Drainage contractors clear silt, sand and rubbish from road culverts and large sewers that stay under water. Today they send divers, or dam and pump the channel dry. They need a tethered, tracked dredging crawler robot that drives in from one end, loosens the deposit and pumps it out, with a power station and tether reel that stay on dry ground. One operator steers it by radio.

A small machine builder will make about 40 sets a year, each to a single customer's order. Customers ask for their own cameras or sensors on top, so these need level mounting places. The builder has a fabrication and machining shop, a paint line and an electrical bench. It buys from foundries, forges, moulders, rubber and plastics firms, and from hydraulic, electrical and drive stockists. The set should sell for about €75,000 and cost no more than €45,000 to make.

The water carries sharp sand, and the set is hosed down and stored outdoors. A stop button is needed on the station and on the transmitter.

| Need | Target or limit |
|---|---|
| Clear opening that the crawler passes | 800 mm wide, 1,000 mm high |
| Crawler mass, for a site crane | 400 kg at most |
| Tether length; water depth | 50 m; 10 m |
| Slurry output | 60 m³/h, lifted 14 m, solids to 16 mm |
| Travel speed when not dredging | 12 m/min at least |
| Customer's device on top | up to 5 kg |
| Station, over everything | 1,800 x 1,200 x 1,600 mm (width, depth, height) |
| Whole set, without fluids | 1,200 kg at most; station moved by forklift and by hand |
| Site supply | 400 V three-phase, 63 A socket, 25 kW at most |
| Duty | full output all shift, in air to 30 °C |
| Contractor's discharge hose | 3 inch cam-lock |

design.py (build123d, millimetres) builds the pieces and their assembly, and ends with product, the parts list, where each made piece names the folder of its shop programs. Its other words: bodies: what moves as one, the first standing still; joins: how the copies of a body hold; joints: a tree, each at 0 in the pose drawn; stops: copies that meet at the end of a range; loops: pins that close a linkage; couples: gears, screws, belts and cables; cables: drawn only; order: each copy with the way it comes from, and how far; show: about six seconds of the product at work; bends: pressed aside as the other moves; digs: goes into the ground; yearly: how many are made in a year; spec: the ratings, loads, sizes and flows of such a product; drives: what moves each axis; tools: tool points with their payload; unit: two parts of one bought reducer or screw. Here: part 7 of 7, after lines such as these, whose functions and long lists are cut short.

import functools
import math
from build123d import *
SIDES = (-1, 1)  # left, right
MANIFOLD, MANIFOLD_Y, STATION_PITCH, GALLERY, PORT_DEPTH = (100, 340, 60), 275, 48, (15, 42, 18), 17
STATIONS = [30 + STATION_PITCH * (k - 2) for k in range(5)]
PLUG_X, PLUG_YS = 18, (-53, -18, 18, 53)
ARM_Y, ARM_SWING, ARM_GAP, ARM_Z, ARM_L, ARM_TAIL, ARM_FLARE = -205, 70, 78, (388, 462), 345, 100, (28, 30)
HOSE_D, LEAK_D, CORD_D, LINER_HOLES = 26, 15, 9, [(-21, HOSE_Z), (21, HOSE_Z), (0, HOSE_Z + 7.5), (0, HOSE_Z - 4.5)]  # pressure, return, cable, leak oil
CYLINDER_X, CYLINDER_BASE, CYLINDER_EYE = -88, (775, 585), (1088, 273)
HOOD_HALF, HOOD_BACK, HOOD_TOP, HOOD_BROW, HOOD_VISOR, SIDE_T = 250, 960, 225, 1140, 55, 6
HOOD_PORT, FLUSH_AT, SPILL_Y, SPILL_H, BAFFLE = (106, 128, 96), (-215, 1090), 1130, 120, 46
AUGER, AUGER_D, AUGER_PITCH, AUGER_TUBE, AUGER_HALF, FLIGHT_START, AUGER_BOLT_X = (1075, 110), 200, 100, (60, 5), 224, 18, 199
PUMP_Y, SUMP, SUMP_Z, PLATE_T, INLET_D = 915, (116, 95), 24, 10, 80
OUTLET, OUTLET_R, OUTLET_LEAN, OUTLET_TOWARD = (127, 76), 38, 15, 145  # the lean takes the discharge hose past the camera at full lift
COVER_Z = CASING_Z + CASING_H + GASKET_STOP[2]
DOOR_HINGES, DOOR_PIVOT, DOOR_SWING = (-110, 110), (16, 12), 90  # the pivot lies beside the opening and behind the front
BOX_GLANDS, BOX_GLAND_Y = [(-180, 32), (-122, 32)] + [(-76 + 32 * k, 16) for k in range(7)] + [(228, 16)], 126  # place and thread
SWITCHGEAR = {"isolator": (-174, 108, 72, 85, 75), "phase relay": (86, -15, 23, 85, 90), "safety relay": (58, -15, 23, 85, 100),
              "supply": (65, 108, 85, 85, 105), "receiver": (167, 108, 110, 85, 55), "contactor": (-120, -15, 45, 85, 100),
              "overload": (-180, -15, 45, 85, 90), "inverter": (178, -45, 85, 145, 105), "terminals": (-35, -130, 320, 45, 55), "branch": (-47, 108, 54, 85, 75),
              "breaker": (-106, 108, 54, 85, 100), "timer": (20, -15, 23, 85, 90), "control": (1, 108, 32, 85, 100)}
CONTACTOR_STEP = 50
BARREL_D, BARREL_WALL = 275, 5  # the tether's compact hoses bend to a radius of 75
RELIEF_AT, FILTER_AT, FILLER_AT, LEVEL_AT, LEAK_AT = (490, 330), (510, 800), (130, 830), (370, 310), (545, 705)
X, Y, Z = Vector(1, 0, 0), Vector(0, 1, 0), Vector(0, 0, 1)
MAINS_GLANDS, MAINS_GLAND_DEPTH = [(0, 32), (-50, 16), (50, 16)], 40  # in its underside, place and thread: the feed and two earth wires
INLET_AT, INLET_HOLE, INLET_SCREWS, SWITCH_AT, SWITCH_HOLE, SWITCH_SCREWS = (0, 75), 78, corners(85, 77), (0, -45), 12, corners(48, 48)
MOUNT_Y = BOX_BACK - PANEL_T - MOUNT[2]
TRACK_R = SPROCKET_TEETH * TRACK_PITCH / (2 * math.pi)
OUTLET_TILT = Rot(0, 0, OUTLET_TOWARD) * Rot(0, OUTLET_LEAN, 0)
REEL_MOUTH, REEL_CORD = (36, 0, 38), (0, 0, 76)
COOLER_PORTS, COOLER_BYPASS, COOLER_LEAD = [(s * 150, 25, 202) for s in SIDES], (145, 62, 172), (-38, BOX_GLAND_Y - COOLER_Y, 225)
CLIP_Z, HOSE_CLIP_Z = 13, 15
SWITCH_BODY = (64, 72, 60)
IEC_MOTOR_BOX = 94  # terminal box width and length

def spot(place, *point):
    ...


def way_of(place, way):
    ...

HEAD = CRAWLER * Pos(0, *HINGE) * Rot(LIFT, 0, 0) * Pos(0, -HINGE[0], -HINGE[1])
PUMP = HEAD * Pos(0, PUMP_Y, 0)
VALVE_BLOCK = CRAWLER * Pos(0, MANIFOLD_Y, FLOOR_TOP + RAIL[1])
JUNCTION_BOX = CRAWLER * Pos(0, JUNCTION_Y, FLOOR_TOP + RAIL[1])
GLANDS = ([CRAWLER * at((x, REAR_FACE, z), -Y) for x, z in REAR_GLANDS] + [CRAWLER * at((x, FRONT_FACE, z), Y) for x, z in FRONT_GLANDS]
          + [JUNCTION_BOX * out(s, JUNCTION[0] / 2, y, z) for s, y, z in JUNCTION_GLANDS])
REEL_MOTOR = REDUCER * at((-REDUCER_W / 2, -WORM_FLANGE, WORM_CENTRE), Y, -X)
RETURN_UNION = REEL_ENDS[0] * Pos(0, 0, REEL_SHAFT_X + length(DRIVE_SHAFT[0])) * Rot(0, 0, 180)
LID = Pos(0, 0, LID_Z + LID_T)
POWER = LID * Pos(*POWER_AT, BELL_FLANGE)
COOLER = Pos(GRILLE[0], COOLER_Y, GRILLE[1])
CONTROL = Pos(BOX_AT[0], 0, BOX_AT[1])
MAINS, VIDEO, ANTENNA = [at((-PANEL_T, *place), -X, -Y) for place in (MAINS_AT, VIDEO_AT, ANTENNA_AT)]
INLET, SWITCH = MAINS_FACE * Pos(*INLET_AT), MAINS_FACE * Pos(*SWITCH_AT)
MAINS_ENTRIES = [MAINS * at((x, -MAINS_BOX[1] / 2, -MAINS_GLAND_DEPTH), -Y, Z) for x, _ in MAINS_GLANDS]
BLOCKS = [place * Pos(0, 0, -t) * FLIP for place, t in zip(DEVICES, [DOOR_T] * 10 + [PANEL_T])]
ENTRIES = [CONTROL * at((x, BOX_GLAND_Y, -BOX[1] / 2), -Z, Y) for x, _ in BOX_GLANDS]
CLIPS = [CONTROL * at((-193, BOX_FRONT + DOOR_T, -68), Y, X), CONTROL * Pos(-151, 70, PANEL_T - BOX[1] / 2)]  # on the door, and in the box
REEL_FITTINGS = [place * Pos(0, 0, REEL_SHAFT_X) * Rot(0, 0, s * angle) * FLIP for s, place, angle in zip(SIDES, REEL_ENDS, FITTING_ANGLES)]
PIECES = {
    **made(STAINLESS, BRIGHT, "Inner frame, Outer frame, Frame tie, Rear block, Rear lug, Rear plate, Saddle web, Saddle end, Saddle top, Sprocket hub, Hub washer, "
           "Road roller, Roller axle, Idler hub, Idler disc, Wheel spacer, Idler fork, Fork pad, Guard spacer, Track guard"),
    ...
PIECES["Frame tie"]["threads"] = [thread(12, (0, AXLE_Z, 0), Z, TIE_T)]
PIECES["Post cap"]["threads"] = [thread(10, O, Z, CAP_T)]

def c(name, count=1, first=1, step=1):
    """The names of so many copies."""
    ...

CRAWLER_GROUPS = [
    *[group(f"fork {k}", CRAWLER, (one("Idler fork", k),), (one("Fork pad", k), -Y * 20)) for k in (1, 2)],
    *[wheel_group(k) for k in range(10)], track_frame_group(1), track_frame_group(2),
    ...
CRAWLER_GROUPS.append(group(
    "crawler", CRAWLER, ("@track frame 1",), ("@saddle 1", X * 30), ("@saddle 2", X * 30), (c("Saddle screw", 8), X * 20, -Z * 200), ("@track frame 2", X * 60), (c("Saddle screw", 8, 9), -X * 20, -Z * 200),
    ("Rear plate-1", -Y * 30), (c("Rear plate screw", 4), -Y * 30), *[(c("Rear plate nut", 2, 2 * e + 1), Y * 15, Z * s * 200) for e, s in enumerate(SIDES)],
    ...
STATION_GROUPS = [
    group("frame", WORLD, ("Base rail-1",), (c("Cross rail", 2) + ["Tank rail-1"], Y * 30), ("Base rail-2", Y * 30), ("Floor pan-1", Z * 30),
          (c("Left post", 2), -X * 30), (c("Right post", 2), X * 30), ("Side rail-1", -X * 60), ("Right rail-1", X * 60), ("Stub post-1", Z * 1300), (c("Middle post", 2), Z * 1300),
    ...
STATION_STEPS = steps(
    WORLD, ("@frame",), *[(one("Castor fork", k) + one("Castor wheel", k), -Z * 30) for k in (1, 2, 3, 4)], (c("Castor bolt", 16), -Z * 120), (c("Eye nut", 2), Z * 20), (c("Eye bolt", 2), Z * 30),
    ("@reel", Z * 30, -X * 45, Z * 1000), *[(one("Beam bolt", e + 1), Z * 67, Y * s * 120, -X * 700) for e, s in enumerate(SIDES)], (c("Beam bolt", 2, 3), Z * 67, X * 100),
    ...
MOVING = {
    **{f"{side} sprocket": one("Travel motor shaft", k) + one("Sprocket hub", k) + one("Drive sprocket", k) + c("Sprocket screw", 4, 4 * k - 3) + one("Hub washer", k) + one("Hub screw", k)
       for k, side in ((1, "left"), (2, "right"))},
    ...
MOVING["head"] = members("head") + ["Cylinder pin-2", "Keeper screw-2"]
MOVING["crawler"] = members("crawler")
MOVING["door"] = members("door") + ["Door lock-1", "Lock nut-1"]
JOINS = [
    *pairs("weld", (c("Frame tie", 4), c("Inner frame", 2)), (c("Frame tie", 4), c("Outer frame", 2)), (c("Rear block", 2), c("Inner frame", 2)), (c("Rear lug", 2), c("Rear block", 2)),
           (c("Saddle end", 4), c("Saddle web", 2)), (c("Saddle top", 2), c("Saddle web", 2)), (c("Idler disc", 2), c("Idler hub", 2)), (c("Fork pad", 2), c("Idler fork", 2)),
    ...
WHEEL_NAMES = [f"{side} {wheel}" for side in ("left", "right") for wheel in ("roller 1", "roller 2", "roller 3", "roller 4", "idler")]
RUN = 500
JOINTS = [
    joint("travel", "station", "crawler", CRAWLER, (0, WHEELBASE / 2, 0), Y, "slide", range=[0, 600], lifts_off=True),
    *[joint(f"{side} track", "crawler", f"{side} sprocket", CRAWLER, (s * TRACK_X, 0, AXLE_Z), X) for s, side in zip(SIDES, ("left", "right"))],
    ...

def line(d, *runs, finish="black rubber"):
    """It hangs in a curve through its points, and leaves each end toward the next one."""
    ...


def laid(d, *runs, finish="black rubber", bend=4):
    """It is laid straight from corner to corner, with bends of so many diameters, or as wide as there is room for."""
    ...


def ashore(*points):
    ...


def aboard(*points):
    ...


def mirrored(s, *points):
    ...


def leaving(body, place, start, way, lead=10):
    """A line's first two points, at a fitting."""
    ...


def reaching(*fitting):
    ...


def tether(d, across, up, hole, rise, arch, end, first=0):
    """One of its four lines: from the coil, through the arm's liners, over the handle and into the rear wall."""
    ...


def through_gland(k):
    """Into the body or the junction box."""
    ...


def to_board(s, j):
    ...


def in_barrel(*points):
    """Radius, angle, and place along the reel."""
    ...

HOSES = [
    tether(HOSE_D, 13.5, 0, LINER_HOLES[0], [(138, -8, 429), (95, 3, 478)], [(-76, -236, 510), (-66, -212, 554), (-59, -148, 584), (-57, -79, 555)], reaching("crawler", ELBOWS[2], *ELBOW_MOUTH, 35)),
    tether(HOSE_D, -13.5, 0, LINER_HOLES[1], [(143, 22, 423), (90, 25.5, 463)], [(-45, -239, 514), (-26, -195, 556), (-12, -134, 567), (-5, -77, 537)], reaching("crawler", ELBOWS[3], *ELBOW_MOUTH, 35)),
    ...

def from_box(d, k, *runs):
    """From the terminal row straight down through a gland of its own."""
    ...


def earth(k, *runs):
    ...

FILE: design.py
def to_main_earth(k):
    """Up through a gland of the mains box, to the earth terminal on the switch's underside."""
    under = (MAINS_GLANDS[k][0] / 2, SWITCH_AT[1] - SWITCH_BODY[1] / 2, -MAINS_GLAND_DEPTH)
    return ("station", MAINS_ENTRIES[k], (0, 0, 40), (0, 0, 25), (0, 0, -5), (0, 0, -14)), reaching("station", MAINS, under, -Y, 5)


def inside_box(*points):
    return "station", CONTROL, *points


def door_loop(u, v):
    """Through the door's clip and the box's, so far off their middles, with a loop between them that lets the door open; then up into the terminal row."""
    return (("door", CLIPS[0], (u, -8, CLIP_Z + v), (u, 8, CLIP_Z + v)), inside_box(*[(x + u, y + v + 1.5 * u, z + v + u) for x, y, z in ((-156, 0, -124), (-112, 8, -148), (-128, 26, -180))]),
            ("station", CLIPS[1], (u, -6, CLIP_Z + v), (u, 6, CLIP_Z + v), (u, 45 - v, 40), (u, 45 - v, 46)))


def terminal(name, along, end):
    """On a device's top (1) or underside (-1), so far along it."""
    x, z, _, h, _ = SWITCHGEAR[name]
    return x + along, z + end * h / 2


def wire(d, finish, stand, *points):
    """In the control box, so far before its mounting plate."""
    return laid(d, inside_box(*[(x, MOUNT_Y - stand, z) for x, z in points]), finish=finish)


def link(d, finish, stand, first, second, *lanes):
    """From one terminal to another: along a lane between two rows; or along one, up a gap, and along the next."""
    start, end = terminal(*first), terminal(*second)
    xs, levels = [start[0], *lanes[1::2], end[0]], lanes[::2]
    return wire(d, finish, stand, start, *[(x, level) for level, a, b in zip(levels, xs, xs[1:]) if a != b for x in (a, b)], end)


LIVE, PLUS, MINUS, SIGNAL, EARTH = "black plastic", "red plastic", "blue plastic", "white plastic", "#7ab030 plastic"
TOP_LANE, MIDDLE_LANE, LOW_LANE, GAPS = 174, 46, -83, (-220, -150, 39, 106, 118)  # across the plate, and down it
MAIN, DELTA, STAR = [k * CONTACTOR_STEP for k in range(3)]


# Supply rails
#   400 V three-phase, 45 A: mains inlet and main switch in their sealed box, 5 x 10 mm2 from its gland to the control box's first, terminal row, earth-leakage breaker 63 A.
#     Box, door, left panel and frame each have an earth wire and a stud of their own; the motors are earthed by their cables.
#     Motor breaker, 50 A: main motor, 22 kW, 41 A, by 7 x 6 mm2 through the second gland. The main contactor and the overload relay (24 A) feed U1 V1 W1,
#     the delta contactor W2 U2 V2, which the star contactor shorts. The timer changes over after 6 s, and each of the two locks the other out by its break contact.
#     Branch breaker, 6 A: phase relay; inverter for the reel motor (0.37 kW, 1.1 A, 4 x 1.5 mm2; its worm locks itself); and, at 230 V, both supplies and the cooler fan.
#     The reducer's clutch slips at 210 N m either way, whether the reel winds in or the crawler drives off: 1.4 kN on the first layer, 0.8 on the last.
#     The arm's clamp and the hoses' wire braid bear that; the cable lies slack.
#   24 V, 2.1 A of 3, from the control supply: receiver, safety relay, timer, contactor coils, door lamps and buttons, unloading valve (1.1 A), level switch.
#   28 V, 15 A, from the power supply: the tether alone, through the slip ring; at full load its 2 x 2.5 mm2 drop 6 V.
#     Driver board, 9 A at most: ten valve coils (1.1 A each, five at a time) by two harnesses, three lamps (0.9 A each), camera (0.4 A), water probe.
#     Commands come by RS-485 on one data pair; the camera's signal goes by the other to the video socket.
#   The stop button and the receiver's stop relays open the safety relay, which drops the contactors, the inverter's torque and the unloading valve; without a signal the valves centre.
#   The contacts of phase relay, overload relay and level switch lie in the contactors' holding circuit.
LEADS = [
    tether(CORD_D, 0, 15, LINER_HOLES[2], [(154, 6, 435), (114, 18, 481)], [(-56, -243, 531), (-35, -186, 585), (-29, -102, 546), (20, -93, 507), (38, -100, 416)], ("crawler", GLANDS[1], (0, 0, 45), (0, 0, 25))),
    line(CORD_D, leaving("crawler", GLANDS[1], (0, 0, 24), -Z, 40), aboard((70, 60, 360), (170, 130, 310), (225, 260, 300), (215, 440, 305), (150, 503, 335)), *to_board(1, 0)),
    *[line(6, aboard(*mirrored(s, (124, -96, 452), (120, -96, 446), (100, -88, 415))), through_gland(e * 2), aboard(*mirrored(s, (140, 35, 400), (228, 85, 395), (246, 240, 365), (243, 420, 340), (205, 545, 325))), *to_board(s, 2))
      for e, s in enumerate(SIDES)],
    *[line(6, aboard(*mirrored(s, (214, 745, 535), (218, 745, 530), (232, 770, 470), (218, 785, 415))), through_gland(3 + e), aboard(*mirrored(s, (190, 650, 360), (150, 620, 342))), *to_board(s, 3))
      for e, s in enumerate(SIDES)],
    *[laid(CORD_D, aboard(*mirrored(s, (56, 415, 452), (56, 470, 452), (125, 544, 440), (135, 544, 339), (40, 544, 339))), ("crawler", JUNCTION_BOX, (s * PLUG_X, PLUG_YS[1], 25))) for s in SIDES],
    *[laid(CORD_D - 2, ("crawler", VALVE_BLOCK, (s * 56, y + 14, 153), (s * 56, y + STATION_PITCH - 14, 153))) for s in SIDES for y in STATIONS[:4]],
    line(4, aboard((-120, 490, 296), (-124, 490, 296), (-146, 494, 312), (-140, 504, 334), (-118, 509, 339)), *to_board(-1, 0)),
    # Station
    *[laid(6, ("station", INLET, (12 * k, 0, -40), (12 * k, 0, -61)), ("station", SWITCH, (12 * k, SWITCH_BODY[1] / 2, -61)), finish=core) for k, core in enumerate((LIVE, LIVE, LIVE, MINUS, EARTH), -2)],
    laid(21, ("station", ENTRIES[0], (0, 0, -47.5), (0, 0, 200)), ("station", MAINS_ENTRIES[0], (0, 0, 115)), ("station", MAINS, (0, SWITCH_AT[1] - SWITCH_BODY[1] / 2, -MAINS_GLAND_DEPTH))),
    laid(20, ("station", ENTRIES[1], (0, 0, -47.5), (0, 0, 105), (129, 0, 105)), reaching("station", POWER, (0, -255, 220), -Y, 59)),
    from_box(6, 2, ashore((246, 149, 814), (190, 205, 830), (135, 232, 920), (112, 240, 1090)), reaching("station", BLOCKS[10], (0, 0, 46), Z, 5)),
    from_box(8, 3, reaching("station", COOLER, Vector(COOLER_LEAD) - Z * 20, Z, 30)),
    from_box(6, 4, ashore((335, 170, 790), (362, 280, 750)), reaching("station", LID, (*LEVEL_AT, 50), Z, 10)),
    from_box(6, 5, ashore((380, 180, 795), (465, 305, 800)), reaching("station", LID, (*RELIEF_AT, 125), Z, 5)),
    from_box(9, 6, ashore((407, 179, 789), (462, 322, 836), (485, 393, 821)), reaching("station", RETURN_UNION, (35, 0, 95), X, 15)),
    from_box(9, 7, ashore((436, 163, 802), (481, 237, 879), (500, 267, 960)), reaching("station", REEL_MOTOR, (IEC_MOTOR_BOX / 2 + 3, 86, -95), X, 15)),
    from_box(6, 8, ashore((455, 150, 815), (452, 192, 860), (400, 200, 1050), (200, 270, 1140)), reaching("station", VIDEO, Z * -16, -Z, 30)),
    laid(5, inside_box(*[(x, BOX_GLAND_Y, z) for x, z in (terminal("receiver", 15, 1), (182, TOP_LANE), (BOX_GLANDS[9][0], TOP_LANE), (BOX_GLANDS[9][0], -255))]),
         ashore((565, 200, 815), (565, 200, 1290), (120, 340, 1270)), ("station", ANTENNA, Z * -16)),
    line(CORD_D, ("reel", RETURN_UNION, Z * 25), ("reel", REEL_FITTINGS[0], REEL_CORD, Vector(REEL_CORD) + Z * 20),
         in_barrel((22, 30, 40), (BARREL_D / 2 - 20, 32, 118), (BARREL_D / 2 - 1, 32, 118))),
    # Earth wires: door and box to the terminal row, left panel and frame to the main switch's earth terminal
    earth(0, *door_loop(0, -3.6)),
    earth(1, inside_box((-218, 112, -178), (-222, 134, -146), (-203, 140, -130), (-195, 140, -130))),
    earth(2, ashore((22, 200, 690)), *to_main_earth(1)),
    earth(3, ashore((16, 110, 700)), *to_main_earth(2)),
    # Control box: mains to the earth-leakage breaker, and on to the motor breaker and the branch breaker
    link(8, LIVE, 16, ("terminals", -140, 1), ("isolator", -6, -1), LOW_LANE, GAPS[0], MIDDLE_LANE), link(8, LIVE, 14, ("isolator", 0, 1), ("breaker", 0, 1), TOP_LANE),
    link(4, LIVE, 22, ("isolator", 18, 1), ("branch", 12, 1), TOP_LANE),
    # Starter: breaker to main and delta contactor; main contactor through the overload relay to U1 V1 W1; delta and star contactor to W2 U2 V2; the star point
    link(6, LIVE, 16, ("breaker", -20, -1), ("contactor", MAIN - 6, 1), MIDDLE_LANE), link(6, LIVE, 16, ("breaker", 0, -1), ("contactor", DELTA, 1), MIDDLE_LANE),
    link(6, LIVE, 18, ("contactor", MAIN, -1), ("overload", -6, 1), LOW_LANE, GAPS[1], MIDDLE_LANE), link(6, LIVE, 16, ("overload", 14, -1), ("terminals", -131, 1), LOW_LANE),
    link(6, LIVE, 16, ("contactor", DELTA - 10, -1), ("terminals", -45, 1), LOW_LANE), link(6, LIVE, 18, ("contactor", DELTA + 6, -1), ("contactor", STAR, -1), LOW_LANE),
    link(4, LIVE, 18, ("contactor", STAR - 12, 1), ("contactor", STAR + 12, 1), MIDDLE_LANE - 5),
    # From the branch breaker to the phase relay, the inverter, both supplies and the fan's terminals
    link(3, LIVE, 30, ("branch", -12, -1), ("phase relay", 0, 1), MIDDLE_LANE), link(4, LIVE, 26, ("branch", -12, -1), ("inverter", -36, 1), MIDDLE_LANE),
    link(3, LIVE, 20, ("branch", 12, -1), ("control", 0, -1), MIDDLE_LANE), link(3, LIVE, 26, ("branch", 6, -1), ("supply", 24, -1), MIDDLE_LANE + 5),
    link(3, LIVE, 12, ("branch", 6, -1), ("terminals", 74, 1), MIDDLE_LANE),
    # 24 V to the receiver, the safety relay and the terminals; 28 V to the tether's terminals
    link(3, PLUS, 16, ("control", -6, 1), ("receiver", -42, 1), TOP_LANE), link(3, PLUS, 14, ("control", 0, -1), ("safety relay", -6, 1), MIDDLE_LANE + 5),
    link(3, PLUS, 16, ("control", -12, -1), ("terminals", 74, 1), MIDDLE_LANE), link(4, PLUS, 12, ("supply", 12, -1), ("terminals", 141, 1), MIDDLE_LANE),
    link(3, MINUS, 12, ("control", 0, 1), ("receiver", -48, 1), TOP_LANE), link(3, MINUS, 36, ("control", -12, -1), ("safety relay", 0, 1), MIDDLE_LANE - 5),
    link(3, MINUS, 20, ("control", 12, -1), ("terminals", 74, 1), MIDDLE_LANE), link(4, MINUS, 18, ("supply", 12, -1), ("terminals", 141, 1), MIDDLE_LANE),
    # Into the safety relay: stop button, door buttons and level switch from the terminals; the receiver's stop; phase relay; overload relay
    link(5, SIGNAL, 12, ("safety relay", 0, -1), ("terminals", 93, 1), LOW_LANE), link(3, SIGNAL, 22, ("receiver", -36, -1), ("safety relay", -6, 1), MIDDLE_LANE),
    link(3, SIGNAL, 12, ("phase relay", 0, -1), ("safety relay", 6, -1), LOW_LANE), link(3, SIGNAL, 24, ("overload", -6, -1), ("safety relay", -6, -1), LOW_LANE),
    # Out of it: safe torque off; the unloading valve's terminals; the timer, and from there each coil
    link(3, SIGNAL, 36, ("safety relay", 6, 1), ("inverter", 30, 1), MIDDLE_LANE), link(3, SIGNAL, 18, ("safety relay", 0, -1), ("terminals", 93, 1), LOW_LANE),
    link(3, SIGNAL, 28, ("safety relay", 0, -1), ("timer", 6, -1), LOW_LANE - 5), link(3, SIGNAL, 22, ("timer", 0, 1), ("contactor", MAIN + 6, 1), MIDDLE_LANE - 5),
    link(3, SIGNAL, 14, ("timer", 0, 1), ("contactor", DELTA + 12, 1), MIDDLE_LANE - 5), link(3, SIGNAL, 26, ("timer", 6, 1), ("contactor", STAR - 12, 1), MIDDLE_LANE - 5),
    # The interlock between delta and star, and the return of the coils and the timer
    link(3, SIGNAL, 28, ("contactor", DELTA + 6, -1), ("contactor", STAR - 6, -1), LOW_LANE - 5), link(3, MINUS, 12, ("contactor", MAIN - 18, -1), ("contactor", DELTA - 18, -1), LOW_LANE),
    link(3, MINUS, 12, ("contactor", DELTA, -1), ("contactor", STAR - 12, -1), LOW_LANE), link(3, MINUS, 12, ("contactor", STAR, -1), ("timer", -6, -1), LOW_LANE),
    link(3, MINUS, 14, ("timer", 0, -1), ("terminals", 55, 1), LOW_LANE),
    # The receiver's commands to the inverter, and to the tether and the unloading valve; the inverter to its motor's terminals
    link(3, SIGNAL, 18, ("receiver", 41, -1), ("inverter", 30, 1), MIDDLE_LANE), link(3, SIGNAL, 18, ("receiver", -49, -1), ("terminals", 153, 1), MIDDLE_LANE),
    wire(6, LIVE, 28, terminal("inverter", -20, -1), (158, -142), (125, -142)),
    # The door: from block to block, and from each row to the terminals
    *[laid(5, ("door", BLOCKS[k], (15, 0, 36)), ("door", BLOCKS[k + 1], (-15, 0, 36)), finish=MINUS) for k in (0, 1, 2, 3, 5, 6, 7, 8)],
    *[line(6, leaving("door", BLOCKS[k], (-15, 0, 36), -X, 6), ("door", CONTROL, *arch), *door_loop(u, 1.8), finish=MINUS)
      for k, u, arch in ((0, -3.1, [(-175, 12, 20), (-193, 2, -18)]), (5, 3.1, [(-175, 5, -38)]))],
]
CABLES = HOSES + LEADS

product = {
    "name": "Tethered hydraulic dredging crawler with power station",
    "yearly": 40,
    "pieces": PIECES,
    "bodies": {"station": ["Base rail-1"], **MOVING},
    "joins": JOINS,
    "joints": JOINTS,
    "stops": [{"joint": "tether arm", "at": angle, "between": ["Arm stop-1", "Tether tray-1"]} for angle in (0, 2 * ARM_SWING)]
    + [{"joint": "door", "at": DOOR_SWING, "between": ["Hinge leaf-1", "Door rebate-1"]}],
    "loops": [{"between": ["cylinder rod", "head"], "at": spot(HEAD, CYLINDER_X, *CYLINDER_EYE), "axis": way_of(HEAD, X)}],
    "couples": [
        *[{"follows": name, "drive": f"{name.split()[0]} track", "between": [MOVING[name][0 if "roller" in name else 1], f"Drive sprocket-{k // 5 + 1}"], "belt": f"Track-{k // 5 + 1}"}
          for k, name in enumerate(WHEEL_NAMES)],
        {"follows": "auger motor", "drive": "auger", "between": ["Motor sprocket-1", "Auger sprocket-1"], "belt": "Auger chain-1"},
        {"follows": "reel motor", "drive": "reel", "ratio": 100, "between": ["Reducer worm-1", "Reducer wheel-1"], "unit": True},
    ],
    # The pump holds 160 bar and gives only what the compensated valves draw, 69 L/min at most: slurry pump 56, auger 10, tracks 3. None goes over the relief valve.
    # The tether and the valves leave about 105 bar at the pump's motor, and 125 at the others. That heats the oil with 8.5 kW, which the cooler sheds at 40 K above the air.
    # While no function is called the unloading valve is open, and the oil circles through cooler and filter without pressure.
    "drives": [
        *[{"joint": f"{side} track", "by": [f"Travel motor nose-{k}", f"Travel motor shaft-{k}"], "rated": 200, "peak": 300, "speed": 150, "brake": True} for k, side in ((1, "left"), (2, "right"))],
        {"joint": "lift", "by": ["Cylinder barrel-1", "Cylinder rod-1"], "rated": 1300, "peak": 2100, "speed": 10, "brake": True},
        {"joint": "auger", "by": ["Auger motor nose-1", "Auger motor shaft-1"], "rated": 200, "peak": 270, "speed": 400},
        {"joint": "impeller", "by": ["Pump motor-1", "Pump motor shaft-1"], "rated": 35, "peak": 55, "speed": 13800},
        {"joint": "reel", "by": ["Reel motor-1", "Reel motor shaft-1"], "rated": 140, "peak": 210, "speed": 82, "brake": True},
        {"joint": "power unit", "by": ["Main motor-1", "Main motor shaft-1"], "rated": 143, "peak": 300, "speed": 8820},
        {"joint": "fan", "by": ["Oil cooler-1", "Cooler fan-1"], "rated": 0.3, "peak": 0.5, "speed": 8400},
    ],
    "tools": [{"on": "Hood-1", "at": spot(HEAD, 0, *AUGER), "payload_kg": 30}],  # sludge in the hood and the filled discharge hose
    "digs": ["Hood-1", "Drive side-1", "Idle side-1"] + c("Left flight", 4) + c("Right flight", 4),
    "bends": [["Neck strap-1", name] for name in ("Near cheek-1", "Far cheek-1", "Arm lid-1")],
    "cables": CABLES,
    "order": STATION_GROUPS + CRAWLER_GROUPS + STATION_STEPS,
    "show": [
        {"light": True, "seconds": 0.5},
        {"move": {"lift": 20, "tether arm": 12}, "seconds": 1},
        {"move": {"lift": -10, "auger": -360, "impeller": 720}, "seconds": 1.5},
        {"move": {"travel": RUN, "left track": -round(math.degrees(RUN / TRACK_R)), "right track": -round(math.degrees(RUN / TRACK_R)), "auger": -1440, "impeller": 2880,
                  "reel": 120, "tether arm": 30, "power unit": 1440, "fan": 1440}, "seconds": 3, "steady": True},
        {"move": {"lift": 15}, "seconds": 1},
    ],
    "spec": {
        "grams": 1010000, "volts": 400, "watts": 25000,
        # The hull works under 10 m of water; the tank breathes, and bears only its oil's head.
        "loads": [{"in": "Deck cover-1", "bar": 1}, {"in": "Tank lid-1", "bar": 0.05}, {"in": "Valve manifold-1", "bar": 160}, {"in": "Pump casing-1", "bar": 2.5}],
        # The slurry pump primes once it is under water, and lifts about 14 m. Its passages take lumps of 20 mm, and the grate lets in 16.
        "flows": [{"of": "water", "bar": 2.5, "in": spot(HEAD, 0, HOOD_BACK - 10, HOOD_PORT[2]), "out": spot(PUMP * Pos(*OUTLET, COVER_Z + PLATE_T) * OUTLET_TILT, 0, 0, 90), "bore": 20}],
    },
}
